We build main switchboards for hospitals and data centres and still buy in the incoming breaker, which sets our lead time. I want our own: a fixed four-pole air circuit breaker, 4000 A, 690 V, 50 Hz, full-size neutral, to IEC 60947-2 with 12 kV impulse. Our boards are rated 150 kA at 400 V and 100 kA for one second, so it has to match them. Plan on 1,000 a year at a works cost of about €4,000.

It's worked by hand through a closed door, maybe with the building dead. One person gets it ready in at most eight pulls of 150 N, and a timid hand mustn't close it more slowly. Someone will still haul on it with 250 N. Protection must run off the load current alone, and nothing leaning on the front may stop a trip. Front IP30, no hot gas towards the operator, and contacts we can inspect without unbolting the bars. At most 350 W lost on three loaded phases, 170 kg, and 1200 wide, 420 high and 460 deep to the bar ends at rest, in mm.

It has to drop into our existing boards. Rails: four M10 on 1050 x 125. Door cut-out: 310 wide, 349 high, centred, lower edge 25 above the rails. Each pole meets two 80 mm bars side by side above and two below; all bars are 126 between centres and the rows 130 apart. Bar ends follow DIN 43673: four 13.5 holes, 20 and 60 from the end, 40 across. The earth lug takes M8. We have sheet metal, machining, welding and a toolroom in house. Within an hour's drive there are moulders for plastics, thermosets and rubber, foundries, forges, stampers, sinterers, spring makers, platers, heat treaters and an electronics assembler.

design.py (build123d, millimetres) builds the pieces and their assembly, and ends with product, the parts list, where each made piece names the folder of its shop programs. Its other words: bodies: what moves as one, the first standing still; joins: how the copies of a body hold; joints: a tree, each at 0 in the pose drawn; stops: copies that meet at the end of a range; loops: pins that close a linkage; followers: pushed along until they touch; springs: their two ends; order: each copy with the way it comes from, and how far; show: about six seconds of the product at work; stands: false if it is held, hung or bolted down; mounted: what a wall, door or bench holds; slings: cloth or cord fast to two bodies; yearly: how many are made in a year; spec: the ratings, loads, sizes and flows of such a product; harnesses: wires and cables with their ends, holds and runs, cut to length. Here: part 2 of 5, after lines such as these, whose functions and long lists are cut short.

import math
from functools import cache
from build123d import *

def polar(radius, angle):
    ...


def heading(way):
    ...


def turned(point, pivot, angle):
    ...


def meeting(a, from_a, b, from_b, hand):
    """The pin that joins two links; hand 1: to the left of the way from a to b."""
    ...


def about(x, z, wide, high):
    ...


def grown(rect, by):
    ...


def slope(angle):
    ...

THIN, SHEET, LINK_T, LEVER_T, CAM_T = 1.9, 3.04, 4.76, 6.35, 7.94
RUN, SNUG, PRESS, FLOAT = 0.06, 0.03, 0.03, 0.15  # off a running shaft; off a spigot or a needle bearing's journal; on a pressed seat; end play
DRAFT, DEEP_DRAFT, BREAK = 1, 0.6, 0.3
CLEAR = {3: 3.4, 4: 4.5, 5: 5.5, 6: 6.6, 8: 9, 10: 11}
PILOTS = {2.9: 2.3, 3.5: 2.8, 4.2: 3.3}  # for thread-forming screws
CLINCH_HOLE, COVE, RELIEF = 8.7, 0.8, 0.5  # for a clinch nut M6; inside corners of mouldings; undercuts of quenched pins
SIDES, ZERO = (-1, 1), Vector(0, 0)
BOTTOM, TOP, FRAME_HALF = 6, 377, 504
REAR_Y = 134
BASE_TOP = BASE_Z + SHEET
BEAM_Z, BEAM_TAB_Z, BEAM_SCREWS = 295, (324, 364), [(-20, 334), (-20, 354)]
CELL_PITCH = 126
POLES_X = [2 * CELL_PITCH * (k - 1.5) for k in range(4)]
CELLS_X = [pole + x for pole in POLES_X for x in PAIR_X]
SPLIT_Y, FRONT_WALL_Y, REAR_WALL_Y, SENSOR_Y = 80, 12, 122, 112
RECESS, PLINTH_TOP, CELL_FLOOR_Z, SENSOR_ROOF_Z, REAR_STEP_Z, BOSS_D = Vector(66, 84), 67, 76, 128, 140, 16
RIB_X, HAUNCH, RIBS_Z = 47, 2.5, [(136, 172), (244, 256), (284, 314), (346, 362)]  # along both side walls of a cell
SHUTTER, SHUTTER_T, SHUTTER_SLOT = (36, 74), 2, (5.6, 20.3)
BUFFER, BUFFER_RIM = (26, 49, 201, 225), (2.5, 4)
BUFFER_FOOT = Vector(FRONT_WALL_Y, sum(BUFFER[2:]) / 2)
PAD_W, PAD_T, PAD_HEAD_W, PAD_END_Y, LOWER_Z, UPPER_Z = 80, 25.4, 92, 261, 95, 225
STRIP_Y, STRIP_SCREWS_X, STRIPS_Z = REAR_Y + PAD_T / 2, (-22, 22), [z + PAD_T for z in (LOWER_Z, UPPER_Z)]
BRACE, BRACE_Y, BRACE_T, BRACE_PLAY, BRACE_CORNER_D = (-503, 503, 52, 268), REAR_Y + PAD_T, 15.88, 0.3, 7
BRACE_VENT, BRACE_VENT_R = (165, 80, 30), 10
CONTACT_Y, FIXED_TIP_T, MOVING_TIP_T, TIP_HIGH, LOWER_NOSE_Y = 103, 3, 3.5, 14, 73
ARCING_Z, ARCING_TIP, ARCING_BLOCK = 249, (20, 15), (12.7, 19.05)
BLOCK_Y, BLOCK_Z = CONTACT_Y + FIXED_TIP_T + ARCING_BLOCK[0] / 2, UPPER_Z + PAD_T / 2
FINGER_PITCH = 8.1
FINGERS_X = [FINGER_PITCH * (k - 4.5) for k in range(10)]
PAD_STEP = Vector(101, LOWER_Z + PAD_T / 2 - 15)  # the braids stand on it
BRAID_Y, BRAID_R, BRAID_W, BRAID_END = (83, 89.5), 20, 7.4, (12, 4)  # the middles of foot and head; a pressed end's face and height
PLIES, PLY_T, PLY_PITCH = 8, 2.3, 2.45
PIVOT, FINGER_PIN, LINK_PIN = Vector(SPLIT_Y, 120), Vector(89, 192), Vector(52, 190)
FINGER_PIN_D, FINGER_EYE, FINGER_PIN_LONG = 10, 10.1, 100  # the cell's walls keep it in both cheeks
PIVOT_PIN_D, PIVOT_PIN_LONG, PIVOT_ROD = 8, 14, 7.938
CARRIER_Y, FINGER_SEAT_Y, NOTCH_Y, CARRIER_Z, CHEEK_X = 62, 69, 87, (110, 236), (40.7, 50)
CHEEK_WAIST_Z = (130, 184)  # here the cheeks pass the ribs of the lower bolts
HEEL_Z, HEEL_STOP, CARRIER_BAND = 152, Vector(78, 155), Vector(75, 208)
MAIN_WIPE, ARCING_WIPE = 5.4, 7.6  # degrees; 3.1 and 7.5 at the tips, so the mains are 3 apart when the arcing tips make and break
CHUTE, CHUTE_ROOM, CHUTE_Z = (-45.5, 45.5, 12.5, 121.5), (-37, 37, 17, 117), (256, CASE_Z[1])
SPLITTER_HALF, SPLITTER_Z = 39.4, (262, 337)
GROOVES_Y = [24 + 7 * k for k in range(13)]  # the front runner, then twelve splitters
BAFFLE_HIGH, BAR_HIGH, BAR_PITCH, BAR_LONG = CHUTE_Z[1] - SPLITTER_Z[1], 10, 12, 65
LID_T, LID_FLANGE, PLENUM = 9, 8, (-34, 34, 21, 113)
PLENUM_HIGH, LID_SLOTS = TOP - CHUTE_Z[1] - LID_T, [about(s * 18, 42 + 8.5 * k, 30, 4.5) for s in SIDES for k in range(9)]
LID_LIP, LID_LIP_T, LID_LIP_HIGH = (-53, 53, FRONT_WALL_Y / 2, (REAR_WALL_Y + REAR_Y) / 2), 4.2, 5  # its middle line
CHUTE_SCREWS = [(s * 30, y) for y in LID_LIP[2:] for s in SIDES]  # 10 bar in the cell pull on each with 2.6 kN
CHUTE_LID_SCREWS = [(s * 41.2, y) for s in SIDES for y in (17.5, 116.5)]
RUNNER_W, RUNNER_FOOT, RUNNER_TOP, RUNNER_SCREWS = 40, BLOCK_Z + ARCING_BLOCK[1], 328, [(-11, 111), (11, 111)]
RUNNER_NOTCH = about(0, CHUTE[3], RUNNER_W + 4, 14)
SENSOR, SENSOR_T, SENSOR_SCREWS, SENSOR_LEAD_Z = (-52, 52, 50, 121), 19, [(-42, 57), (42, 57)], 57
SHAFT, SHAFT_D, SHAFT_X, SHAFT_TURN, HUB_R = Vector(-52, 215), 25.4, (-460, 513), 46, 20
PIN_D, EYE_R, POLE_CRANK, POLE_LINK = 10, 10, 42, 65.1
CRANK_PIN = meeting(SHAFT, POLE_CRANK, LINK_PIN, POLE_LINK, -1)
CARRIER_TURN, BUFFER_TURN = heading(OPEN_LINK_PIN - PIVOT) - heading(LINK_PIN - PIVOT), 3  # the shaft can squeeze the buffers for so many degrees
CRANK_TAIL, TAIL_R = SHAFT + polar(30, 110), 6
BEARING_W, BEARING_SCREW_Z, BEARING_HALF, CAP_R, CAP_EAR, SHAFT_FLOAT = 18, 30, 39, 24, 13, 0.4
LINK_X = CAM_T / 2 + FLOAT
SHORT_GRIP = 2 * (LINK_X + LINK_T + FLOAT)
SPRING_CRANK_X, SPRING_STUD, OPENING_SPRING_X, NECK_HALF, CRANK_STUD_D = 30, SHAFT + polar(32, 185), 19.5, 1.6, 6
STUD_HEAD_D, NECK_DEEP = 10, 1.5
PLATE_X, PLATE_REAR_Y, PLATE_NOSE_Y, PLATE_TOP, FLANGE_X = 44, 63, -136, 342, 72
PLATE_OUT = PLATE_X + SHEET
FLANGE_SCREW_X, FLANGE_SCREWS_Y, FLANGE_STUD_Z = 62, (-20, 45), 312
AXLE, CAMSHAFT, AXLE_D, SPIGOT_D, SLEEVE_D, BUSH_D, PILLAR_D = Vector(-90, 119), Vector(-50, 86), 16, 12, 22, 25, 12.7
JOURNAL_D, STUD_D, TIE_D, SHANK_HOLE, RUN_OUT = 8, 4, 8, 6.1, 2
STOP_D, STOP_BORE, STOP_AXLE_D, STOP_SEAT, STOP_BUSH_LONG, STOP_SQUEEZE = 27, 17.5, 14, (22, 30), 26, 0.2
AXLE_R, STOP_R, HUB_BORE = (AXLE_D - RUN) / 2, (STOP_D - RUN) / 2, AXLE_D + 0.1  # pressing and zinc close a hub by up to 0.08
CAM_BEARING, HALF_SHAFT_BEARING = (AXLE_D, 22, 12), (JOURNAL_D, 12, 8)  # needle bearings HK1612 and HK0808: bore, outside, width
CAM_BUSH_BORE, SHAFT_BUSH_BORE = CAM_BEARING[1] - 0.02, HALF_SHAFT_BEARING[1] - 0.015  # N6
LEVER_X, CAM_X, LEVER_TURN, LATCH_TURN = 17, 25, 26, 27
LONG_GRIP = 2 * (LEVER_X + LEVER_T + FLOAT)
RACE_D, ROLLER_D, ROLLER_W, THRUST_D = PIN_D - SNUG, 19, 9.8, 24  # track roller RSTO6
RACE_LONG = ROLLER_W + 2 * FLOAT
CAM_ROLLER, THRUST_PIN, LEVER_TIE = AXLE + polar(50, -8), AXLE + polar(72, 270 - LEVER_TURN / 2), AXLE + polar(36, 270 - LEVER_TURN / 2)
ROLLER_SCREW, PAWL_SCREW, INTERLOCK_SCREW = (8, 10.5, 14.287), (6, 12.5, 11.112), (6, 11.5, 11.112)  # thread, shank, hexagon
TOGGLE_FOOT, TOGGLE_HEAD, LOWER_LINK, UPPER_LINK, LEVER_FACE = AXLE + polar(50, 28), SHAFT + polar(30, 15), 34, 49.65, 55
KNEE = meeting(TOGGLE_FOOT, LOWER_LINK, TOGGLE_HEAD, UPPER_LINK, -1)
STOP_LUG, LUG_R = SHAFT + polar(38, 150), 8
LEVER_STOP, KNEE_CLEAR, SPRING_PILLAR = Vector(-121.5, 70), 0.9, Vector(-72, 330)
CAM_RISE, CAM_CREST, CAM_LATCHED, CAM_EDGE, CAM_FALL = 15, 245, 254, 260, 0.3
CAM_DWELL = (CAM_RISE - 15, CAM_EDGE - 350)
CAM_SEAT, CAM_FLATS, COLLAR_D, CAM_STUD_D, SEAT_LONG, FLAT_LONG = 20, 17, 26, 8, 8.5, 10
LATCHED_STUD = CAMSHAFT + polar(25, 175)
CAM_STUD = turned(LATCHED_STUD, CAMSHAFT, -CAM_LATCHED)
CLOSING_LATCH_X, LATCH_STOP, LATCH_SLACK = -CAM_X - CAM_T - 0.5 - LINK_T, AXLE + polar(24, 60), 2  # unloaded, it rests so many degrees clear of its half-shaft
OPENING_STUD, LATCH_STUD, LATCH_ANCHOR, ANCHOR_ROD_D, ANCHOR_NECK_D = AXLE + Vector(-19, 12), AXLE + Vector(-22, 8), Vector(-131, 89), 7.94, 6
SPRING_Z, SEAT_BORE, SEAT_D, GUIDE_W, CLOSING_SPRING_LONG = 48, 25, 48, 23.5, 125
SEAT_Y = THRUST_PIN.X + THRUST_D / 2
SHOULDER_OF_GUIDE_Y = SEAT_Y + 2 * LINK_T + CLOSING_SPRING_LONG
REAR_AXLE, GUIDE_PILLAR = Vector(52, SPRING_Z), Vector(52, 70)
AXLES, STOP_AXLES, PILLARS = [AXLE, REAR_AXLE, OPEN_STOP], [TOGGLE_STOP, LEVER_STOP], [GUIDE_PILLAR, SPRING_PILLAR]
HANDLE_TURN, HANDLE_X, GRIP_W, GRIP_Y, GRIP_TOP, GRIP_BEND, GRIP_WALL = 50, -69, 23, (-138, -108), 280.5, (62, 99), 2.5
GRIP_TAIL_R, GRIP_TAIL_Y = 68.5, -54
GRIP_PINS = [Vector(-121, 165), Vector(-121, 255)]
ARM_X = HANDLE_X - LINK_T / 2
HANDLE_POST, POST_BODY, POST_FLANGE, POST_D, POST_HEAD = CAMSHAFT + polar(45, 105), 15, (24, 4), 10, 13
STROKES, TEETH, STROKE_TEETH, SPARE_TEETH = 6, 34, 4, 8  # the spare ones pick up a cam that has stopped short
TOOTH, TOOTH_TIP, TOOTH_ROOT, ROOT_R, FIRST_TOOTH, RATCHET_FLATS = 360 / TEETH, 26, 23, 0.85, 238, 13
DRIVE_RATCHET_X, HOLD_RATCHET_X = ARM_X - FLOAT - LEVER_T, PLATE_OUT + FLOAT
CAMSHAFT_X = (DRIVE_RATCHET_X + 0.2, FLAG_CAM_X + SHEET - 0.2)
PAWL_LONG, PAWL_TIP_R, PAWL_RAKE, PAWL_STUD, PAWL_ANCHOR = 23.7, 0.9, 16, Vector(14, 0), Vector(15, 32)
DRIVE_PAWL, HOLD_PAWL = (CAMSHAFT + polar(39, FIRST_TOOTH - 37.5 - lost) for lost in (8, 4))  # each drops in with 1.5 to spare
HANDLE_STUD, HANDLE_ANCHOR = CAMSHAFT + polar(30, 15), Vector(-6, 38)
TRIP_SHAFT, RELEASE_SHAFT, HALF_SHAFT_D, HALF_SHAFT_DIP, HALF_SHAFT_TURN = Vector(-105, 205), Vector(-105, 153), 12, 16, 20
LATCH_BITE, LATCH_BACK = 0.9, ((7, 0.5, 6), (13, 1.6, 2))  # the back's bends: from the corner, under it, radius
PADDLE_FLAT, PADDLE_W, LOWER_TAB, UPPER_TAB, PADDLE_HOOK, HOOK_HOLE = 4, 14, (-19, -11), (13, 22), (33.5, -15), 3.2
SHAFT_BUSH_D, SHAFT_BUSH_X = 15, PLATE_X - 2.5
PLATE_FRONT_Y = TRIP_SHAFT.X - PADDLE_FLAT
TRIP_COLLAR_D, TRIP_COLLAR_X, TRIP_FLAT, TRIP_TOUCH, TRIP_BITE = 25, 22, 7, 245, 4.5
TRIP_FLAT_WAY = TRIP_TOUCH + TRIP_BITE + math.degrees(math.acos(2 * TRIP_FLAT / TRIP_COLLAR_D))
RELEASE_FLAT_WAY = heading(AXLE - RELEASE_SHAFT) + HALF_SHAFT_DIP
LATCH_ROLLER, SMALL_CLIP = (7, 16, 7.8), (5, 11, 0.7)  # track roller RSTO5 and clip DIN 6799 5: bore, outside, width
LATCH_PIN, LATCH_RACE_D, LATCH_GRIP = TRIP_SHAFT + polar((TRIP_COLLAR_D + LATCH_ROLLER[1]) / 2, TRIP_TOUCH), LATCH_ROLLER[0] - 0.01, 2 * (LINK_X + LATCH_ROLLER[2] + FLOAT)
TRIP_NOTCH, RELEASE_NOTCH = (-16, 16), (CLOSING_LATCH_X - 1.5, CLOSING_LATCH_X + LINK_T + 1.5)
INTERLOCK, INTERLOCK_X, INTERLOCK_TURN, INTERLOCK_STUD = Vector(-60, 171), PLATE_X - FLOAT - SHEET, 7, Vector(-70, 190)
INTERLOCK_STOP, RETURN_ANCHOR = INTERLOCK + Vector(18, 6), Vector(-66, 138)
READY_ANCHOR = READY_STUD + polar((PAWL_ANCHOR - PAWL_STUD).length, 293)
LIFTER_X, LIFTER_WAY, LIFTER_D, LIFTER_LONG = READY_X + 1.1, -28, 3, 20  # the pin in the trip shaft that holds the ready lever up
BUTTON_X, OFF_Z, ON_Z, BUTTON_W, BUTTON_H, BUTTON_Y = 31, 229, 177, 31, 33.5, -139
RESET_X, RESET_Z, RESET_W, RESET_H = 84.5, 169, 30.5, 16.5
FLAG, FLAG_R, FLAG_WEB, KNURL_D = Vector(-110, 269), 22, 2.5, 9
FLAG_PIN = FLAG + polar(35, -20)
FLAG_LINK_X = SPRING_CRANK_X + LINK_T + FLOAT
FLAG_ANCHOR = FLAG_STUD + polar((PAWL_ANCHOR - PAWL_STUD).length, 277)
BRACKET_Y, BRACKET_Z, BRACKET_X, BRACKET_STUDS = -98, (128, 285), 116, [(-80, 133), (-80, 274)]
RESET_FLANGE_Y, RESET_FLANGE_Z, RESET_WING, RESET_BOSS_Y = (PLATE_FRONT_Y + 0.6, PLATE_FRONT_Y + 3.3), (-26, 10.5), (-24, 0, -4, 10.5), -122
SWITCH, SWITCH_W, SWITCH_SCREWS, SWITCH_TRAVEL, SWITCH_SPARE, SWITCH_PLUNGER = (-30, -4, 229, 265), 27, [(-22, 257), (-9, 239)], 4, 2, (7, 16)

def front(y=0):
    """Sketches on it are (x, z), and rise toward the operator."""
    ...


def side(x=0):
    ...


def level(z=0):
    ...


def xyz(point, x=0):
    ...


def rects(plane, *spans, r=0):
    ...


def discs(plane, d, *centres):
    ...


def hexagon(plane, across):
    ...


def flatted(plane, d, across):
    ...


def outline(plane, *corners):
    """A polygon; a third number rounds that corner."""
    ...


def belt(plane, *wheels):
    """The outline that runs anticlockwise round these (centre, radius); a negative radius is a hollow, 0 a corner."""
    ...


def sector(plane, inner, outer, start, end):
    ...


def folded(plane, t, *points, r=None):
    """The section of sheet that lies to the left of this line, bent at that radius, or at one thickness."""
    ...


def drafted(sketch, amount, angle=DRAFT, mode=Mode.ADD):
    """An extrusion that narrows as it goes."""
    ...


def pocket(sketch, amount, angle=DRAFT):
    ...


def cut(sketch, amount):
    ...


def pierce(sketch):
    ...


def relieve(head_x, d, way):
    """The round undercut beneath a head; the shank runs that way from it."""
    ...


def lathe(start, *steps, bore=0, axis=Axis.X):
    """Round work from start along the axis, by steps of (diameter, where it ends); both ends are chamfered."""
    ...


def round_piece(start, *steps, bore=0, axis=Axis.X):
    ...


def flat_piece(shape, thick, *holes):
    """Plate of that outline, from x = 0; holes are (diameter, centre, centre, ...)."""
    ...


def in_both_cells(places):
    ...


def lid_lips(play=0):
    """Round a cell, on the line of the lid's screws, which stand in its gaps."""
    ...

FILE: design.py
def make_arcing_block():
    """It carries the fixed arcing tip. The runner's screws clamp it on the upper pad."""
    with BuildPart() as part:
        extrude(rects(level(), about(0, 0, RUNNER_W, ARCING_BLOCK[0])), ARCING_BLOCK[1])
        pierce(discs(level(), CLEAR[5], *[(x, y - BLOCK_Y) for x, y in RUNNER_SCREWS]))
    return part.part


def make_connecting_strip():
    with BuildPart() as part:
        Box(CELL_PITCH + PAD_W, PAD_T, PAD_T)
        pierce(discs(level(), CLEAR[10], *in_both_cells([(x, 0) for x in STRIP_SCREWS_X])))
        pierce(discs(front(), CLEAR[6]))
    return part.part


BRACE_WINDOWS = [grown(about(x, z, PAD_W, PAD_T), BRACE_PLAY) for z in (LOWER_Z, UPPER_Z) for x in CELLS_X]
BRACE_CORNERS = [(x, z) for window in BRACE_WINDOWS for x in window[:2] for z in window[2:]]


def make_terminal_brace():
    """In a fault it ties a pole's upper pads to its lower ones, which repel with 20 kN, and each pole to the next."""
    with BuildPart() as part:
        extrude(rects(front(), BRACE), -BRACE_T)
        pierce(rects(front(), *BRACE_WINDOWS))
        pierce(discs(front(), BRACE_CORNER_D, *BRACE_CORNERS))
        pierce(rects(front(), *[about(x, *BRACE_VENT) for x in CELLS_X], r=BRACE_VENT_R))
        pierce(discs(front(), CLEAR[6], *[(x, z) for x in POLES_X for z in STRIPS_Z]))
    return part.part


def fixed_tip(wide, high):
    with BuildPart() as part:
        extrude(rects(front(), about(0, 0, wide, high), r=1), -FIXED_TIP_T)
    return part.part


def make_fixed_contact_tip():
    return fixed_tip(4 * FINGER_PITCH - 0.2, TIP_HIGH + 4)


def make_fixed_arcing_tip():
    return fixed_tip(*ARCING_TIP)


def moving_tip(high):
    """Crowned, so that it rolls on the fixed tip as the finger wipes."""
    with BuildPart() as part:
        with BuildSketch(side()):
            with BuildLine():
                Polyline((-0.8, high / 2), (-MOVING_TIP_T, high / 2), (-MOVING_TIP_T, -high / 2), (-0.8, -high / 2))
                ThreePointArc((-0.8, -high / 2), (0, 0), (-0.8, high / 2))
            make_face()
        extrude(amount=CAM_T / 2 - 0.2, both=True)
    return part.part


def make_moving_contact_tip():
    return moving_tip(TIP_HIGH)


def make_arcing_contact_tip():
    return moving_tip(TIP_HIGH - 2)


def finger(wipe, head):
    """About its pin. The heel meets the carrier's rib once the finger has turned by the wipe."""
    back, stop, eye = CONTACT_Y - MOVING_TIP_T, turned(HEEL_STOP, FINGER_PIN, wipe).X, FINGER_PIN.Y
    notch = [(NOTCH_Y - 2, UPPER_Z + 6, 1), (NOTCH_Y, UPPER_Z + 4.4, 1), (NOTCH_Y, UPPER_Z - 4.4, 1), (NOTCH_Y - 2, UPPER_Z - 6, 1)]
    corners = [(stop, HEEL_Z), (96, HEEL_Z), (back, 172, 10), *head, *notch, (NOTCH_Y - 2, eye + 18, 10), (78, eye + 6, 8), (78, eye - 6, 8), (stop, eye - 20, 8)]
    return flat_piece(outline(side(), *[Vector(corner) - FINGER_PIN for corner in corners]), CAM_T, (FINGER_EYE, ZERO))


def make_main_finger():
    return finger(MAIN_WIPE, [(CONTACT_Y - MOVING_TIP_T, 237, 4), (NOTCH_Y - 2, 237, 4)])


def make_arcing_finger():
    """The arc roots on its horn, which draws it along under the splitters to the front runner."""
    return finger(ARCING_WIPE, [(CONTACT_Y - MOVING_TIP_T, ARCING_Z + 8, 8), (97, ARCING_Z + 16, 4), (NOTCH_Y - 2, ARCING_Z + 16, 4)])


def make_braid():
    """Eight woven plies, whose 75 mm2 fill 55% of their section, pressed solid at both ends. Bowed, they are 56 long; the open contact needs 54."""
    (face, end), half = BRAID_END, ((PLIES - 1) * PLY_PITCH + PLY_T) / 2
    foot, head = Vector(BRAID_Y[0], PAD_STEP.Y + end), Vector(BRAID_Y[1], HEEL_Z - end)
    bends = [point + Vector(BRAID_R, 0) for point in (foot, head)]
    bow = meeting(bends[0], 2 * BRAID_R, bends[1], 2 * BRAID_R, 1)
    with BuildPart() as part:
        for k in range(PLIES):
            flanks = [Vector(k * PLY_PITCH - half + off, 0) for off in (0, PLY_T)]
            with BuildSketch(side()):
                with BuildLine():
                    for off in flanks:
                        low, high = (bend + (bow - bend).normalized() * (BRAID_R - off.X) for bend in bends)
                        rise = TangentArc(foot + off, low, tangent=(0, 1))
                        TangentArc(low, high, tangent=rise % 1)
                        TangentArc(head + off, high, tangent=(0, -1))
                    for point in (foot, head):
                        Line(point + flanks[0], point + flanks[1])
                make_face()
            extrude(amount=BRAID_W / 2, both=True)
        for point, out in ((foot, -end), (head, end)):
            extrude(outline(side(), *[point + Vector(corner) for corner in ((-half, 0), (-face / 2, out), (face / 2, out), (half, 0))]), BRAID_W / 2, both=True)
    return part.part


def carrier_moulding():
    (low, high), (inner, outer), web = CARRIER_Z, CHEEK_X, front(FINGER_SEAT_Y)
    with BuildPart() as lug:
        extrude(belt(side(), (LINK_PIN, 11), ((CARRIER_Y, LINK_PIN.Y - 22), 0), ((CARRIER_Y + 4, LINK_PIN.Y), 0), ((CARRIER_Y, LINK_PIN.Y + 22), 0)), CAM_T, both=True)
        drafted(rects(front(CARRIER_Y), about(0, LINK_PIN.Y, CAM_T, 50)), 25, DEEP_DRAFT, Mode.INTERSECT)
    with BuildPart() as part:
        drafted(rects(front(CARRIER_Y), (-outer - 0.2, outer + 0.2, low, high)), -40, DEEP_DRAFT)
        extrude(outline(side(), (CARRIER_Y, low - 1), (90, low - 1, 10), (90, 150), (100, FINGER_PIN.Y - 8, 8), (100, FINGER_PIN.Y + 10, 8), (78, high + 1), (CARRIER_Y, high + 1)), outer + 1, both=True, mode=Mode.INTERSECT)
        pocket(rects(front(101), (-inner - 0.2, inner + 0.2, low - 5, high + 5)), 101 - FINGER_SEAT_Y, DEEP_DRAFT)
        pocket(rects(front(101), *[(s * (RIB_X - 1.4), s * (outer + 5), *CHEEK_WAIST_Z) for s in SIDES], r=2), 101 - CARRIER_Y, DEEP_DRAFT)
        extrude(outline(side(), (FINGER_SEAT_Y, HEEL_STOP.Y - 1), HEEL_STOP, HEEL_STOP + Vector(0, 5), (CARRIER_BAND.X, HEEL_STOP.Y + 6),
                        CARRIER_BAND, (FINGER_SEAT_Y, CARRIER_BAND.Y + 6)), inner + 1, both=True)
        drafted(discs(web, 4.8, *[(x, UPPER_Z) for x in FINGERS_X]), -4, 5)
        add(lug.part)
    return part.part


def make_carrier():
    with BuildPart() as part:
        add(carrier_moulding())
        pierce(discs(side(), FINGER_PIN_D - PRESS, FINGER_PIN))
        pierce(discs(side(), PIVOT_PIN_D, PIVOT))
        pierce(discs(side(), PIN_D, LINK_PIN))
    return part.part


def make_pole_link():
    eye = Vector(POLE_LINK, 0)
    return flat_piece(belt(side(), (ZERO, EYE_R - 0.5), (eye, EYE_R - 0.5)), LINK_T, (PIN_D, ZERO, eye))


def make_pivot_pin():
    """Glass-fibre rod, since it lies in the joint of the case halves."""
    with BuildPart() as part:
        extrude(discs(side(), PIVOT_ROD), PIVOT_PIN_LONG)
    return part.part


def make_link_shutter():
    """It rides on the pole links, and the arc's pressure lays it on their window."""
    with BuildPart() as part:
        drafted(rects(front(), about(0, 0, *SHUTTER), r=3), -SHUTTER_T)
        pocket(rects(front(), *[about(s * (LINK_X + LINK_T / 2), 0, *SHUTTER_SLOT) for s in SIDES], r=0.3), -SHUTTER_T, -DRAFT)
    return part.part


def make_opening_buffer():
    """Dead rubber, 80 Shore A, on which the open carrier lies flat: sixteen take up the 16 J of an opening, and give back a tenth. About the middle of its foot."""
    left, right, low, high = BUFFER
    landing = Plane(xyz(turned(Vector(CARRIER_Y, high), PIVOT, CARRIER_TURN) - BUFFER_FOOT), z_dir=xyz(polar(1, CARRIER_TURN)))
    with BuildPart() as part:
        drafted(rects(front(), about(0, 0, right - left, high - low), r=2), -40)
        split(bisect_by=landing, keep=Keep.BOTTOM)
    return part.part


def make_sensor():
    """An air-cored measuring coil and an iron-cored supply winding, potted in one case. CT window 1 over the pad."""
    with BuildPart() as part:
        extrude(rects(front(), SENSOR, r=6), -SENSOR_T)
        pierce(rects(front(), about(0, LOWER_Z, PAD_W + 1, PAD_T + 1)))
        pierce(discs(front(), CLEAR[4], *SENSOR_SCREWS))
        cut(discs(front(SENSOR_T), 9, *SENSOR_SCREWS), 6)
        cut(rects(front(), about(0, SENSOR_LEAD_Z, 10.2, 4.9)), -5)  # socket JST PH, 4 ways
    return part.part


# ================================================================ Arc chutes
def make_chute_body():
    top, deep = level(CHUTE_Z[1]), CHUTE_Z[1] - SPLITTER_Z[0]
    opening = 2 * deep * slope(DEEP_DRAFT) + 0.1
    with BuildPart() as part:
        drafted(rects(top, CHUTE, r=3), CHUTE_Z[0] - CHUTE_Z[1], DEEP_DRAFT)
        pocket(rects(top, CHUTE_ROOM), CHUTE_Z[0] - CHUTE_Z[1], DEEP_DRAFT)
        pocket(rects(top, *[about(0, y, 2 * SPLITTER_HALF + opening, THIN + opening) for y in GROOVES_Y]), -deep, DEEP_DRAFT)
        pocket(rects(level(CHUTE_Z[0]), RUNNER_NOTCH), RUNNER_TOP + 2 - CHUTE_Z[0])
        cut(discs(top, PILOTS[3.5], *CHUTE_LID_SCREWS), -10)
    return part.part


def make_splitter():
    """The notch draws the arc up into the stack."""
    half, high = SPLITTER_HALF, SPLITTER_Z[1] - SPLITTER_Z[0]
    with BuildPart() as part:
        extrude(outline(front(), (-half, 0, 1), (-30, 0), (0, 34, 4), (30, 0), (half, 0, 1), (half, high, 1), (-half, high, 1)), THIN / 2, both=True)
    return part.part


def make_front_runner():
    high = SPLITTER_Z[1] - SPLITTER_Z[0]
    with BuildPart() as part:
        extrude(rects(front(), (-SPLITTER_HALF, SPLITTER_HALF, 0, high), r=1), THIN / 2, both=True)
        extrude(folded(side(), THIN, (-THIN / 2, 1), (-THIN / 2, -8), Vector(-THIN / 2, -8) + polar(17, -25)), RUNNER_W / 2, both=True)
    return part.part


def make_rear_runner():
    foot, back = RUNNER_FOOT, REAR_WALL_Y - 0.3
    with BuildPart() as part:
        extrude(folded(side(), THIN, (CONTACT_Y + 1, foot), (back, foot), (back, RUNNER_TOP)), RUNNER_W / 2, both=True)
        pierce(discs(level(), CLEAR[5], *RUNNER_SCREWS))
    return part.part


def baffle_slots(upper):
    first = CHUTE_ROOM[2] + 11 + upper * BAR_PITCH / 2
    with BuildPart() as part:
        slots = rects(level(upper * BAFFLE_HIGH), *[about(0, first + BAR_PITCH * k, BAR_LONG, BAR_PITCH / 2 + 0.8) for k in range(7)])
        drafted(slots, (BAFFLE_HIGH - BAR_HIGH) * (-1 if upper else 1))
    return part.part


def make_chute_baffle():
    """Two staggered rows of bars, 0.3 of their height apart, turn and cool the gas."""
    with BuildPart() as part:
        drafted(rects(level(BAFFLE_HIGH), grown(CHUTE_ROOM, -0.15), r=2), -BAFFLE_HIGH, DEEP_DRAFT)
        for upper in (False, True):
            add(baffle_slots(upper), mode=Mode.SUBTRACT)
    return part.part


def make_chute_lid():
    """Deep bars span between two rails, and ribs lead their load to the screws. Its lip shuts the joint with the case, and ties the cell's walls together."""
    seat, top, sunk = level(CHUTE_Z[1]), level(TOP), CHUTE_Z[1] + LID_FLANGE - TOP
    bays = [about(x, y, wide, 23) for y in (0, REAR_Y) for x, wide in ((0, 38), *((x, 12) for x, _ in CHUTE_SCREWS[:2]))]
    troughs = [about(s * 52, REAR_Y / 2, 10, REAR_Y - 10) for s in SIDES]
    with BuildPart() as part:
        drafted(rects(seat, (1 - CELL_PITCH / 2, CELL_PITCH / 2 - 1, 0.5, REAR_Y), r=3), TOP - CHUTE_Z[1])
        drafted(lid_lips(), -LID_LIP_HIGH)
        pocket(rects(seat, PLENUM, r=3), PLENUM_HIGH, 2)
        pocket(rects(top, *LID_SLOTS, r=1), -LID_T)
        pocket(rects(top, *bays, *troughs, r=4), sunk)
        pocket(discs(top, 7.6, *CHUTE_LID_SCREWS), sunk)
        pocket(discs(seat.offset(LID_FLANGE), CLEAR[5] + 0.3, *CHUTE_SCREWS), -LID_FLANGE)
        pocket(discs(seat.offset(LID_FLANGE), 4.2, *CHUTE_LID_SCREWS), -LID_FLANGE)
    return part.part


# ================================================================ Pole shaft
def make_pole_shaft():
    with BuildPart() as part:
        extrude(discs(side(SHAFT_X[0]), SHAFT_D), SHAFT_X[1] - SHAFT_X[0])
    return part.part


SHAFT_HOLE = (SHAFT_D + 0.1, ZERO)


def make_pole_crank():
    """Beside the mechanism its tail presses an auxiliary switch, in the last 8 degrees of opening."""
    eye = CRANK_PIN - SHAFT
    return flat_piece(belt(side(), (ZERO, HUB_R), (eye, EYE_R), (polar(HUB_R + 30, 53), -30), (CRANK_TAIL - SHAFT, TAIL_R)), CAM_T, SHAFT_HOLE, (PIN_D, eye))


def make_main_crank():
    """One arm takes the toggle; the other meets a stop if a fault throws the carriers deep into their buffers."""
    eye = TOGGLE_HEAD - SHAFT
    return flat_piece(belt(side(), (ZERO, HUB_R), (eye, EYE_R), (STOP_LUG - SHAFT, LUG_R)), LINK_T, SHAFT_HOLE, (PIN_D, eye))


def make_spring_crank():
    return flat_piece(belt(side(), (ZERO, HUB_R), (SPRING_STUD - SHAFT, LUG_R)), LINK_T, SHAFT_HOLE, (CRANK_STUD_D + 1, SPRING_STUD - SHAFT))


def make_shaft_collar():
    return flat_piece(discs(side(), 2 * HUB_R), LINK_T, SHAFT_HOLE)


BEARING_SCREWS = [(0, s * BEARING_SCREW_Z) for s in SIDES]


def make_bearing_block():
    with BuildPart() as part:
        drafted(rects(front(), about(0, 0, BEARING_W, 2 * BEARING_HALF), r=3), -SHAFT.X, DEEP_DRAFT)
        pierce(discs(side(), SHAFT_D + 0.2, (SHAFT.X, 0)))
        pocket(discs(front(), CLEAR[8] + 1, *BEARING_SCREWS), -SHAFT.X, DEEP_DRAFT)
    return part.part


def make_bearing_cap():
    with BuildPart() as part:
        extrude(discs(side(), 2 * CAP_R), BEARING_W / 2, both=True)
        extrude(rects(side(), (-CAP_EAR, CAP_EAR, -BEARING_HALF, BEARING_HALF), r=2), BEARING_W / 2, both=True)
        split(bisect_by=front())
        fillet([part.edges().filter_by(Axis.X).sort_by_distance((0, -CAP_EAR, s * HUB_R))[0] for s in SIDES], 3)
        pierce(discs(side(), SHAFT_D + 0.2))
        pierce(discs(front(), CLEAR[8], *BEARING_SCREWS))
    return part.part


def clipped_pin(d, grip):
    """Headed, with the groove for a clip DIN 6799 8."""
    return round_piece(-grip / 2 - 2.5, (14, -grip / 2), (d, grip / 2), (8, grip / 2 + 1.05), (d, grip / 2 + 3))


def make_link_pin():
    return clipped_pin(PIN_D - RUN, SHORT_GRIP)


def make_long_pin():
    with BuildPart() as part:
        add(clipped_pin(RACE_D, LONG_GRIP))
        relieve(-LONG_GRIP / 2, RACE_D, 1)
    return part.part


def latch_pin_blank():
    (groove, _, wide), half = SMALL_CLIP, LATCH_GRIP / 2
    return round_piece(-half - 2, (12, -half), (LATCH_RACE_D, half), (groove, half + wide + 0.05), (LATCH_RACE_D, half + 2.5))


def make_latch_pin():
    with BuildPart() as part:
        add(latch_pin_blank())
        relieve(-LATCH_GRIP / 2, LATCH_RACE_D, 1)
    return part.part


STUD_CLIP_X = FLAG_LINK_X + SHEET + FLOAT


def make_crank_stud():
    """From the middle outward: the opening spring's neck, the knurled seat in the crank, and the journal for flag link and interlock."""
    journal = CRANK_STUD_D - RUN
    return round_piece(OPENING_SPRING_X - 4, (STUD_HEAD_D, OPENING_SPRING_X - NECK_HALF), (STUD_HEAD_D - 2 * NECK_DEEP, OPENING_SPRING_X + NECK_HALF), (STUD_HEAD_D, SPRING_CRANK_X),
                       (CRANK_STUD_D + 1 + 2 * PRESS, SPRING_CRANK_X + LINK_T), (journal, STUD_CLIP_X), (5, STUD_CLIP_X + 0.75), (journal, PLATE_X - 0.5))


# ================================================================ Stored-energy mechanism
def pawl_place(pivot, x=0):
    """A pawl with its tip on the back of the next tooth."""
    tip, root = CAMSHAFT + polar(TOOTH_TIP, FIRST_TOOTH - TOOTH), CAMSHAFT + polar(TOOTH_ROOT, FIRST_TOOTH)
    above = (pivot - tip).dot(polar(1, heading(root - tip) - 90)) - PAWL_TIP_R
    return Pos(xyz(pivot, x)) * Rot(X=heading(root - tip) + math.degrees(math.asin(above / PAWL_LONG)) - 90)


def by_pawl(pivot, point):
    place = (pawl_place(pivot) * Pos(xyz(point))).position
    return Vector(place.Y, place.Z)


def mechanism_plate():
    """The right-hand form, with the holes that both plates share. The front edge stops the paddles both ways."""
    rear, low, edge = -SHEET - 9, BASE_TOP + 9, []
    for shaft in (TRIP_SHAFT, RELEASE_SHAFT):
        leaning = [turned(shaft + Vector(-PADDLE_FLAT, up), shaft, -HALF_SHAFT_TURN) for up in (UPPER_TAB[1] + 3, 3)]
        edge += [(PLATE_FRONT_Y, shaft.Y + UPPER_TAB[1] + 5), *leaning, (PLATE_FRONT_Y, shaft.Y)]
    shape = outline(side(PLATE_X), (PLATE_FRONT_Y, low, 8), (PLATE_REAR_Y, low), (PLATE_REAR_Y, RECESS.Y - 3, 5), (-1, RECESS.Y - 3, 2), (-1, BEAM_Z - 12, 3), (rear, BEAM_Z - 4),
                    (rear, PLATE_TOP, 5), (-84, PLATE_TOP, 8), (-92, 288, 8), (PLATE_FRONT_Y, FLAG.Y + 7), *edge,
                    (PLATE_FRONT_Y, LATCH_ANCHOR.Y + 5, 3), (PLATE_NOSE_Y, LATCH_ANCHOR.Y + 5, 5), (PLATE_NOSE_Y, LEVER_STOP.Y - 12, 8), (PLATE_FRONT_Y, LEVER_STOP.Y - 23, 3))
    with BuildPart() as part:
        extrude(shape, SHEET)
        extrude(discs(side(PLATE_X), SHAFT_BUSH_D + 7, TRIP_SHAFT, RELEASE_SHAFT), SHEET)
        extrude(discs(side(PLATE_X), JOURNAL_D + 9, FLAG), SHEET)
        extrude(folded(front(FLANGE_SCREWS_Y[1] + 12), SHEET, (PLATE_X, low), (PLATE_X, BASE_TOP), (FLANGE_X, BASE_TOP)), FLANGE_SCREWS_Y[1] - FLANGE_SCREWS_Y[0] + 24)
        extrude(folded(level(FLANGE_STUD_Z), SHEET, (FLANGE_X, -SHEET), (PLATE_X, -SHEET), (PLATE_X, rear)), 15, both=True)
        pierce(rects(side(), (SHAFT.X - 15, 20, SHAFT.Y - 15, SHAFT.Y + 17), r=14))
        pierce(discs(side(), SHAFT_BUSH_D, TRIP_SHAFT, RELEASE_SHAFT))
        pierce(discs(side(), JOURNAL_D, FLAG))
        pierce(discs(side(), SPIGOT_D, *AXLES, *STOP_AXLES))
        pierce(discs(side(), BUSH_D, CAMSHAFT))
        pierce(discs(side(), SHANK_HOLE, *PILLARS))
        pierce(discs(side(), STUD_D, LATCH_ANCHOR))
        pierce(discs(level(), CLEAR[6], *[(FLANGE_SCREW_X, y) for y in FLANGE_SCREWS_Y]))
        pierce(discs(front(), CLEAR[6], (FLANGE_SCREW_X, FLANGE_STUD_Z)))
    return part.part


def make_right_plate():
    with BuildPart() as part:
        add(mechanism_plate())
        pierce(discs(side(), SHANK_HOLE, HOLD_PAWL, INTERLOCK, FLAG_PIN))
        pierce(discs(side(), STUD_D, by_pawl(HOLD_PAWL, PAWL_ANCHOR), RETURN_ANCHOR, READY_ANCHOR, FLAG_ANCHOR, INTERLOCK_STOP))
        pierce(discs(side(), 5, *BRACKET_STUDS))
        pierce(discs(side(), 3, *SWITCH_SCREWS))
    return part.part


def make_left_plate():
    with BuildPart() as part:
        mirror(mechanism_plate(), Plane.YZ)
        pierce(discs(side(), STUD_D, HANDLE_ANCHOR, LATCH_STOP))
        pierce(discs(side(), 16, KNEE))  # its pin goes in here
        pierce(discs(side(), 3, *SWITCH_SCREWS))
        with Locations(side(-PLATE_X) * Pos(HANDLE_POST)):
            CounterSinkHole((POST_D + 0.1) / 2, POST_HEAD / 2, SHEET + 1, 90)
    return part.part


def tapped_ends(shaft, ends):
    with BuildPart() as part:
        add(shaft)
        cut(discs(side(ends[0]), 6), 12)
        cut(discs(side(ends[1]), 6), -12)
    return part.part


def make_plate_pillar():
    return tapped_ends(round_piece(-PLATE_X, (PILLAR_D, PLATE_X)), (-PLATE_X, PLATE_X))


def make_spring_pillar():
    """The opening springs' loops lie in its necks."""
    necks = [step for s in SIDES for step in ((PILLAR_D, s * OPENING_SPRING_X - NECK_HALF), (PILLAR_D - 2 * NECK_DEEP, s * OPENING_SPRING_X + NECK_HALF))]
    return tapped_ends(round_piece(-PLATE_X, *necks, (PILLAR_D, PLATE_X)), (-PLATE_X, PLATE_X))


def axle(d, spigot_d):
    end = PLATE_OUT - 0.1
    return tapped_ends(round_piece(-end, (spigot_d - SNUG, -PLATE_X), (d - RUN, PLATE_X), (spigot_d - SNUG, end)), (-end, end))


def make_axle():
    """Two carry the levers and the spring's guide; the third backs up the opening buffers."""
    return axle(AXLE_D, SPIGOT_D)


def make_stop_axle():
    return axle(STOP_AXLE_D, SPIGOT_D)


def make_stop_tube():
    """The toggle lands on one and the drive levers on the other. Its bore stays clear of the axle."""
    end, (seat, deep) = PLATE_X - FLOAT, STOP_SEAT
    with BuildPart() as part:
        lathe(-end, (STOP_D - RUN, end), bore=STOP_BORE)
        for s in SIDES:
            cut(discs(side(s * end), seat), -s * deep)
    return part.part


def make_stop_bush():
    """Polyurethane, 85 Shore A, squeezed between tube and axle; about its middle."""
    inner, outer, half = STOP_AXLE_D / 2 - STOP_SQUEEZE, STOP_SEAT[0] / 2 + STOP_SQUEEZE, STOP_BUSH_LONG / 2
    lean = half * slope(0.5)
    with BuildPart() as part:
        revolve(outline(level(), (-half, inner), (0, inner - lean), (half, inner), (half, outer), (0, outer + lean), (-half, outer)), Axis.X)
    return part.part


def make_anchor_rod():
    """Both latches' springs hook in its necks."""
    necks = [step for x in sorted(LATCH_SPRINGS_X) for step in ((ANCHOR_ROD_D, x - 1), (ANCHOR_NECK_D, x + 1))]
    return round_piece(-PLATE_OUT - 1, (STUD_D - RUN, -PLATE_X), *necks, (ANCHOR_ROD_D, PLATE_X), (STUD_D - RUN, PLATE_OUT + 1))


def sleeve(long, d=SLEEVE_D, bore=AXLE_D):
    return round_piece(0, (d, long), bore=bore)


def make_axle_sleeve():
    return sleeve(LEVER_X - FLOAT - LINK_X)


def make_latch_hub():
    return sleeve(PLATE_X - FLOAT - LONG_GRIP / 2, SLEEVE_D + 2 * PRESS, HUB_BORE)


def make_anchor_sleeve():
    return sleeve(PLATE_X - CAM_T / 2)

def make_handle_hub():
    """The arm is pressed home against its shoulder."""
    return round_piece(0, (SLEEVE_D + 2 * PRESS, LINK_T), (SLEEVE_D + 6, -PLATE_OUT - FLOAT - ARM_X), bore=HUB_BORE)


def make_pin_spacer():
    return sleeve((LONG_GRIP - SHORT_GRIP) / 2 - ROLLER_W - FLOAT, 15, PIN_D + 0.1)


def make_thrust_roller():
    return sleeve(LEVER_X - FLOAT - LINK_X, THRUST_D, PIN_D)


def make_cam_bush():
    """It houses a needle bearing, and its face locates the cam. Retaining compound holds it in the plate, so that its bore keeps its size."""
    return round_piece(CAM_X + CAM_T + FLOAT, (BUSH_D + 3, PLATE_X), (BUSH_D - RUN, PLATE_OUT), bore=CAM_BUSH_BORE)


def make_shaft_bush():
    return round_piece(SHAFT_BUSH_X, (SHAFT_BUSH_D + 3, PLATE_X), (SHAFT_BUSH_D - RUN, SHAFT_BUSH_X + HALF_SHAFT_BEARING[2]), bore=SHAFT_BUSH_BORE)


def make_camshaft():
    shoulder, journal, seat = CAM_X + SEAT_LONG, AXLE_D - SNUG, CAM_SEAT + PRESS
    with BuildPart() as part:
        lathe(CAMSHAFT_X[0], (journal, -shoulder), (seat, -CAM_X), (COLLAR_D, CAM_X), (seat, shoulder), (journal, CAMSHAFT_X[1]))
        for x, way, across in ((-CAM_X, -1, CAM_FLATS), (CAM_X, 1, CAM_FLATS), (DRIVE_RATCHET_X + LEVER_T, -1, RATCHET_FLATS - RUN), (HOLD_RATCHET_X, 1, RATCHET_FLATS - RUN)):
            cut(rects(side(x), *[(-seat, seat, s * across / 2, s * seat) for s in SIDES]), way * FLAT_LONG)
    return tapped_ends(part.part, CAMSHAFT_X)


def lever_lift(cam):
    """The drive lever's angle: it rises fast while the spring is soft, so that all strokes take about the same force. The dwell is clear of the rollers."""
    if cam > CAM_CREST:
        return LEVER_TURN - CAM_FALL * (cam - CAM_CREST) / (CAM_EDGE - CAM_CREST)
    done = (max(cam, CAM_DWELL[0]) - CAM_RISE) / (CAM_CREST - CAM_RISE)
    return LEVER_TURN * done * (1.27 - 0.27 * done)


def make_cam():
    def roller(cam):
        return (turned(CAM_ROLLER, AXLE, lever_lift(cam)) - CAMSHAFT).rotate(Axis.Z, -cam)

    def flank(cam):
        return roller(cam) + polar(ROLLER_D / 2, heading(roller(cam + 2) - roller(cam - 2)) - 90)

    points = [flank(cam) for cam in (*range(CAM_EDGE, CAM_DWELL[0] - 1, -5), sum(CAM_DWELL) / 2, CAM_DWELL[1])]
    edge, foot = points[0], points[-1]
    with BuildPart() as part:
        with BuildSketch(side()):
            with BuildLine():
                for k in range(0, len(points) - 2, 2):
                    ThreePointArc(*points[k:k + 3])
                hollow = JernArc(foot, polar(1, heading(foot) + 90), ROLLER_D / 2 + 0.5, -70)
                Line(hollow @ 1, edge)
            make_face()
        extrude(amount=CAM_T, dir=(1, 0, 0))
        pierce(flatted(side(), CAM_SEAT, CAM_FLATS))
        pierce(discs(side(), CAM_STUD_D - PRESS, CAM_STUD - CAMSHAFT))
    return part.part


def ratchet(teeth):
    """With these teeth, counted from the first one that is driven; where some are left out it has a land."""
    corners = [corner for k in teeth for corner in (polar(TOOTH_ROOT, FIRST_TOOTH + TOOTH * k) + Vector(0, 0, ROOT_R), polar(TOOTH_TIP, FIRST_TOOTH + TOOTH * k))]
    land = [FIRST_TOOTH + TOOTH * k for k in (teeth[-1], teeth[0] - 1 + TEETH)] if len(teeth) < TEETH else []
    with BuildPart() as part:
        extrude(outline(side(), *corners, *[polar(TOOTH_TIP, end) for end in land[1:]]), LEVER_T)
        if land:
            extrude(sector(side(), AXLE_D, TOOTH_TIP, *land), LEVER_T)
        pierce(flatted(side(), AXLE_D, RATCHET_FLATS))
        pierce(discs(side(), 5, (0, 13)))
    return part.part


def make_ratchet():
    return ratchet(range(STROKE_TEETH * (1 - STROKES), SPARE_TEETH + 1))


def make_holding_ratchet():
    return ratchet(range(TEETH))


def make_pawl():
    """Its end lies flat on the tooth's face, raked so that the load draws it in."""
    tip = Vector(0, PAWL_LONG)
    shape = belt(side(), (tip + polar(3.5, -PAWL_RAKE), PAWL_TIP_R), (tip, PAWL_TIP_R), ((-6.6, 15), -8), (ZERO, 8), (PAWL_STUD, 6))
    return flat_piece(shape, LEVER_T, (JOURNAL_D, ZERO), (STUD_D, PAWL_STUD))


def make_drive_lever():
    """Its tail bears on the spring and lands on a stop, its middle arm rides on the cam, and its face throws the toggle's knee."""
    roller, thrust = CAM_ROLLER - AXLE, THRUST_PIN - AXLE

    def on_face(along, r):
        return KNEE - AXLE + polar(along, LEVER_FACE) + polar(ROLLER_D / 2 + KNEE_CLEAR + r, LEVER_FACE + 90), r

    shape = belt(side(), (thrust, 9.5), (thrust + Vector(23.5, 17), -12), ((24, -29), -12), (roller, 8), on_face(-42, -10), on_face(3, 6), ((-13.5, 18), -6),
                 ((-13, 2), 9.5), (LEVER_STOP - AXLE, -STOP_R))
    return flat_piece(shape, LEVER_T, (AXLE_D, ZERO), (PIN_D, thrust), (TIE_D - PRESS, LEVER_TIE - AXLE), (ROLLER_SCREW[0] + SNUG, roller))


def latch_tip(shaft, relief):
    """The hollow, corner and back of an arm that leans on a half-shaft and passes under its flat. Coming home, its back lifts the flat's edge like a wedge."""
    way = heading(shaft - AXLE)
    reach = (shaft - AXLE + polar(HALF_SHAFT_D / 2, way + 90 + HALF_SHAFT_DIP)).length + LATCH_BITE
    corner = meeting(ZERO, reach, shaft - AXLE, HALF_SHAFT_D / 2, 1)
    back = [(polar(reach - drop - r, heading(corner) + math.degrees(along / reach)), r) for along, drop, r in LATCH_BACK]
    return (corner - polar(3, way) - polar(relief, way + 90), -relief), (corner, 0), *back


def make_opening_latch():
    """It carries the toggle's foot and, at its tip, two rollers; its heel lands on the camshaft's collar."""
    foot, stud = TOGGLE_FOOT - AXLE, OPENING_STUD - AXLE
    heel = (CAMSHAFT - AXLE + polar(COLLAR_D / 2 + 6, 85)).rotate(Axis.Z, LATCH_TURN)
    shape = belt(side(), (LATCH_PIN - AXLE, LATCH_ROLLER[1] / 2 - 1), (RELEASE_SHAFT - AXLE, -7), ((-13, 24), -5), (stud, 6), (ZERO, 15), (heel, 6), (foot, EYE_R - 0.5), ((19, 28), -9), ((-2, 46), 10))
    return flat_piece(shape, CAM_T, (AXLE_D, ZERO), (PIN_D, foot), (LATCH_ROLLER[0], LATCH_PIN - AXLE), (STUD_D, stud))


def make_closing_latch():
    """The cam's stud rests on its ramp, and pushes it aside once the half-shaft lets go."""
    touch = LATCHED_STUD - AXLE + polar(CAM_STUD_D / 2, 225)
    stud, stop = ((point - AXLE).rotate(Axis.Z, -LATCH_SLACK) for point in (LATCH_STUD, LATCH_STOP))
    shape = belt(side(), *latch_tip(RELEASE_SHAFT, 4), (stud, 6), ((2, -34), 6), (touch + polar(2.2, 315), 0), (touch + polar(2.5, 135) + polar(2, 45), -2), (ZERO, 16),
                 (stop.rotate(Axis.Z, -18), 5), (stop, -STUD_D / 2))
    return flat_piece(shape, LINK_T, (SLEEVE_D, ZERO), (STUD_D, stud))


def toggle_link(long, thick, r):
    return flat_piece(belt(side(), (ZERO, r), ((long, 0), r)), thick, (PIN_D, ZERO, (long, 0)))


def make_lower_link():
    return toggle_link(LOWER_LINK, LINK_T, EYE_R)


def make_upper_link():
    return toggle_link(UPPER_LINK, CAM_T, EYE_R - 0.5)


def make_spring_guide():
    """A fork: the spring seats slide on its prongs, and the drive levers' pin runs between them."""
    tip, half, shoulder, rear = SEAT_Y - 6, GUIDE_W / 2, SHOULDER_OF_GUIDE_Y, PLATE_REAR_Y + 2
    top = GUIDE_PILLAR.Y - SPRING_Z + 12
    with BuildPart() as part:
        extrude(outline(side(), (tip, -half, 2), (shoulder, -half), (shoulder, -20, 2), (rear, -20, 8), (rear, top, 8), (shoulder, top, 6), (shoulder, half), (tip, half, 2)), CAM_T)
        pierce(rects(side(), about(tip, 0, 76, 13), r=6))
        pierce(discs(side(), AXLE_D, (REAR_AXLE.X, 0)))
        pierce(discs(side(), PILLAR_D + 0.1, (GUIDE_PILLAR.X, GUIDE_PILLAR.Y - SPRING_Z)))
    return part.part


def make_spring_seat():
    return round_piece(-14, (33, 0), (SEAT_D, LINK_T), bore=SEAT_BORE)


def shoulder_screw(sizes, d, long):
    """From its shoulder at x = 0: the thread toward -x, journal and head toward +x."""
    thread, shank, across = sizes
    with BuildPart() as part:
        lathe(-shank, (thread, 0), (d, long + 1))
        extrude(hexagon(side(long), across), 4)
    return part.part


def make_roller_screw():
    with BuildPart() as part:
        add(shoulder_screw(ROLLER_SCREW, RACE_D, RACE_LONG))
        relieve(RACE_LONG, RACE_D, -1)
    return part.part


def make_pawl_screw():
    return shoulder_screw(PAWL_SCREW, JOURNAL_D - RUN, LEVER_T + 2 * FLOAT)


def make_interlock_screw():
    return shoulder_screw(INTERLOCK_SCREW, JOURNAL_D - RUN, 2 * SHEET + 3 * FLOAT)


def stop_post(riveted):
    sink = (POST_HEAD - POST_D) / 2
    upset = sink * ((POST_HEAD**2 + POST_HEAD * POST_D) / POST_D**2 - 2) / 3  # the length of shank that fills the countersink
    with BuildPart() as part:
        lathe(-SHEET - (0 if riveted else upset), (POST_D, 0), POST_FLANGE, (POST_BODY, -PLATE_OUT - ARM_X))
        if riveted:
            drafted(discs(side(-SHEET), POST_HEAD), sink, 45)
    return part.part


def make_stop_post():
    return stop_post(riveted=True)


def make_handle_arm():
    """The stop post runs in its curved slot."""
    post, stud, pawl, anchor = (point - CAMSHAFT for point in (HANDLE_POST, HANDLE_STUD, DRIVE_PAWL, by_pawl(DRIVE_PAWL, PAWL_ANCHOR)))
    low, high = (pin - CAMSHAFT for pin in GRIP_PINS)
    shape = belt(side(), (anchor, 7), (ZERO, 28), (stud, 10), (post.rotate(Axis.Z, -HANDLE_TURN), 16), (post.rotate(Axis.Z, -HANDLE_TURN / 2), 16.5), (low + Vector(37, 12), -25), (high, 10), ((low.X + 2, 25), 12), (pawl, 13))
    with BuildPart() as part:
        extrude(shape, LINK_T)
        with BuildSketch(side()):
            SlotArc(Edge.make_three_point_arc(*(post.rotate(Axis.Z, -angle) for angle in (0.6, HANDLE_TURN / 2, HANDLE_TURN - 0.6))), POST_BODY + 1)
        extrude(amount=LINK_T, mode=Mode.SUBTRACT)
        pierce(discs(side(), SLEEVE_D))
        pierce(discs(side(), SHANK_HOLE, pawl))
        pierce(discs(side(), STUD_D, stud, anchor, low, high))
    return part.part


def grip_body(inset):
    """Its tail runs on round the camshaft, behind the foot of the slot; 8.8 is still open under its end."""
    face, (bend, bend_z) = GRIP_Y[0], GRIP_BEND
    with BuildPart() as part:
        extrude(belt(side(), ((face + bend, bend_z), bend - inset), ((face + bend, TOP), bend - inset)), GRIP_W, both=True)
        extrude(discs(side(), 2 * (GRIP_TAIL_R - inset), CAMSHAFT), GRIP_W, both=True)
        fillet(part.edges().filter_by(Axis.X).sort_by_distance((0, face + bend / 2, bend_z - bend))[0], 6 + inset)
        drafted(rects(front(GRIP_TAIL_Y), grown((-GRIP_W / 2, GRIP_W / 2, 0, GRIP_TOP), -inset), r=4.5 - inset), GRIP_TAIL_Y - face + 1, DEEP_DRAFT, Mode.INTERSECT)
        fillet(part.edges().sort_by_distance((GRIP_W / 2, face, GRIP_PINS[0].Y))[0], COVE)
    return part.part


def grip_back():
    """The room behind the grip's side walls."""
    with BuildPart() as part:
        extrude(belt(side(), *[((CAMSHAFT.X, z), CAMSHAFT.X - GRIP_Y[1]) for z in (CAMSHAFT.Y, TOP)]), 2 * GRIP_W, both=True)
    return part.part


def grip_hollow():
    return grip_body(GRIP_WALL)


def grip_moulding():
    """A channel, open to the rear; slotted ribs centre the steel arm."""
    floor, ribs_z = GRIP_Y[0] + GRIP_WALL, [pin.Y + up for pin in GRIP_PINS for up in (-35, -8)]
    with BuildPart() as part:
        add(grip_body(0))
        add([grip_hollow(), grip_back()], mode=Mode.SUBTRACT)
        drafted(rects(front(floor), *[(s * (LINK_T / 2 + 0.02), s * (GRIP_W / 2 - 2), z - 1, z + 1) for s in SIDES for z in ribs_z]), -18, DEEP_DRAFT)
    return part.part


def make_handle_grip():
    with BuildPart() as part:
        add(grip_moulding())
        pierce(discs(side(), STUD_D, *GRIP_PINS))
    return part.part


def half_shaft(notch, flat, way, *collar):
    """The notch's floor lies so far from the axis and looks that way; at rest its edge stands in the latch's path."""
    end, shoulder = SHAFT_BUSH_X + HALF_SHAFT_BEARING[2] + 0.5, SHAFT_BUSH_X - FLOAT
    with BuildPart() as part:
        lathe(-end, (JOURNAL_D - SNUG, -shoulder), *collar, (HALF_SHAFT_D, shoulder), (JOURNAL_D - SNUG, end))
        cut(rects(side(notch[0]).rotated((way, 0, 0)), (flat, TRIP_COLLAR_D, -TRIP_COLLAR_D, TRIP_COLLAR_D)), notch[1] - notch[0])
        cut(rects(front(-PADDLE_FLAT), about(BUTTON_X, 0, PADDLE_W + 0.2, HALF_SHAFT_D)), HALF_SHAFT_D)
        pierce(discs(front(), 4, (BUTTON_X, 0)))
    return part.part


def make_trip_shaft():
    with BuildPart() as part:
        add(half_shaft(TRIP_NOTCH, TRIP_FLAT, TRIP_FLAT_WAY, (HALF_SHAFT_D, -TRIP_COLLAR_X), (TRIP_COLLAR_D, TRIP_COLLAR_X)))
        pierce(discs(Plane((LIFTER_X, 0, 0), z_dir=xyz(polar(1, LIFTER_WAY))), LIFTER_D))
    return part.part


def make_release_shaft():
    return half_shaft(RELEASE_NOTCH, 0, RELEASE_FLAT_WAY)


def paddle(*lower_end):
    """The button pushes its blade; two tabs reach across the right plate's edge."""
    left, right, out, top = BUTTON_X - PADDLE_W / 2, BUTTON_X + PADDLE_W / 2, PLATE_OUT + 2, OFF_Z - TRIP_SHAFT.Y + 5
    (low, under), (over, high) = LOWER_TAB, UPPER_TAB
    with BuildPart() as part:
        extrude(outline(front(-PADDLE_FLAT), (left, low, 2), *lower_end, (right, under, 1), (right, over, 1), (out, over, 1), (out, high, 1), (right - 2, high, 1), (right - 2, top, 2), (left, top, 2)), SHEET)
        pierce(discs(front(), CLEAR[4], (BUTTON_X, 0)))
        pierce(discs(front(), HOOK_HOLE, PADDLE_HOOK))
    return part.part


def make_release_paddle():
    """Its lower tab runs on behind the reset button's leg."""
    return paddle(*[(RESET_X - RESET_W / 2 - 2.5, z, 1) for z in LOWER_TAB])


def make_trip_paddle():
    """Its lower tab runs on to the striker's wing."""
    left, right, toe = RESET_X + RESET_WING[0] - 2, RESET_X - RESET_W / 2 - 2.5, RESET_Z + 2 - TRIP_SHAFT.Y
    return paddle((left, LOWER_TAB[0], 2), (left, toe, 1), (right, toe, 1), (right, LOWER_TAB[1] + 4, 3), (PLATE_OUT + 8, LOWER_TAB[1] + 4, 2), (PLATE_OUT + 4, LOWER_TAB[1], 2))


def interlock(arm, stud):
    """Its spring lays its nose behind the ON paddle, and its tail on a stop."""
    nose = PLATE_FRONT_Y + 0.6 - INTERLOCK.X
    shape = outline(side(), (nose, 0.5, 1), (-30, 0.5, 10), (-6, -9, 6), (8, -9, 4), (11, -4, 2), (23, -4, 2), (23, 4, 2), (8, 4, 3), *arm, (nose, 6, 1))
    return flat_piece(shape, SHEET, (JOURNAL_D, ZERO), (STUD_D, stud))


def dropped(touch, *corners):
    """The corners of an interlock's arm, from where they stand about that point while it is lifted."""
    return [(touch - INTERLOCK + Vector(corner)).rotate(Axis.Z, INTERLOCK_TURN) for corner in corners]


def make_closing_interlock():
    """The crank's stud lifts it only when the contacts are open."""
    touch = turned(SPRING_STUD, SHAFT, -SHAFT_TURN) + Vector(CRANK_STUD_D / 2, 0)
    return interlock(dropped(touch, (7.5, -30, 15), (7.5, 6, 3), (0, 6, 2), (0, -56, 2)), INTERLOCK_STUD - INTERLOCK)
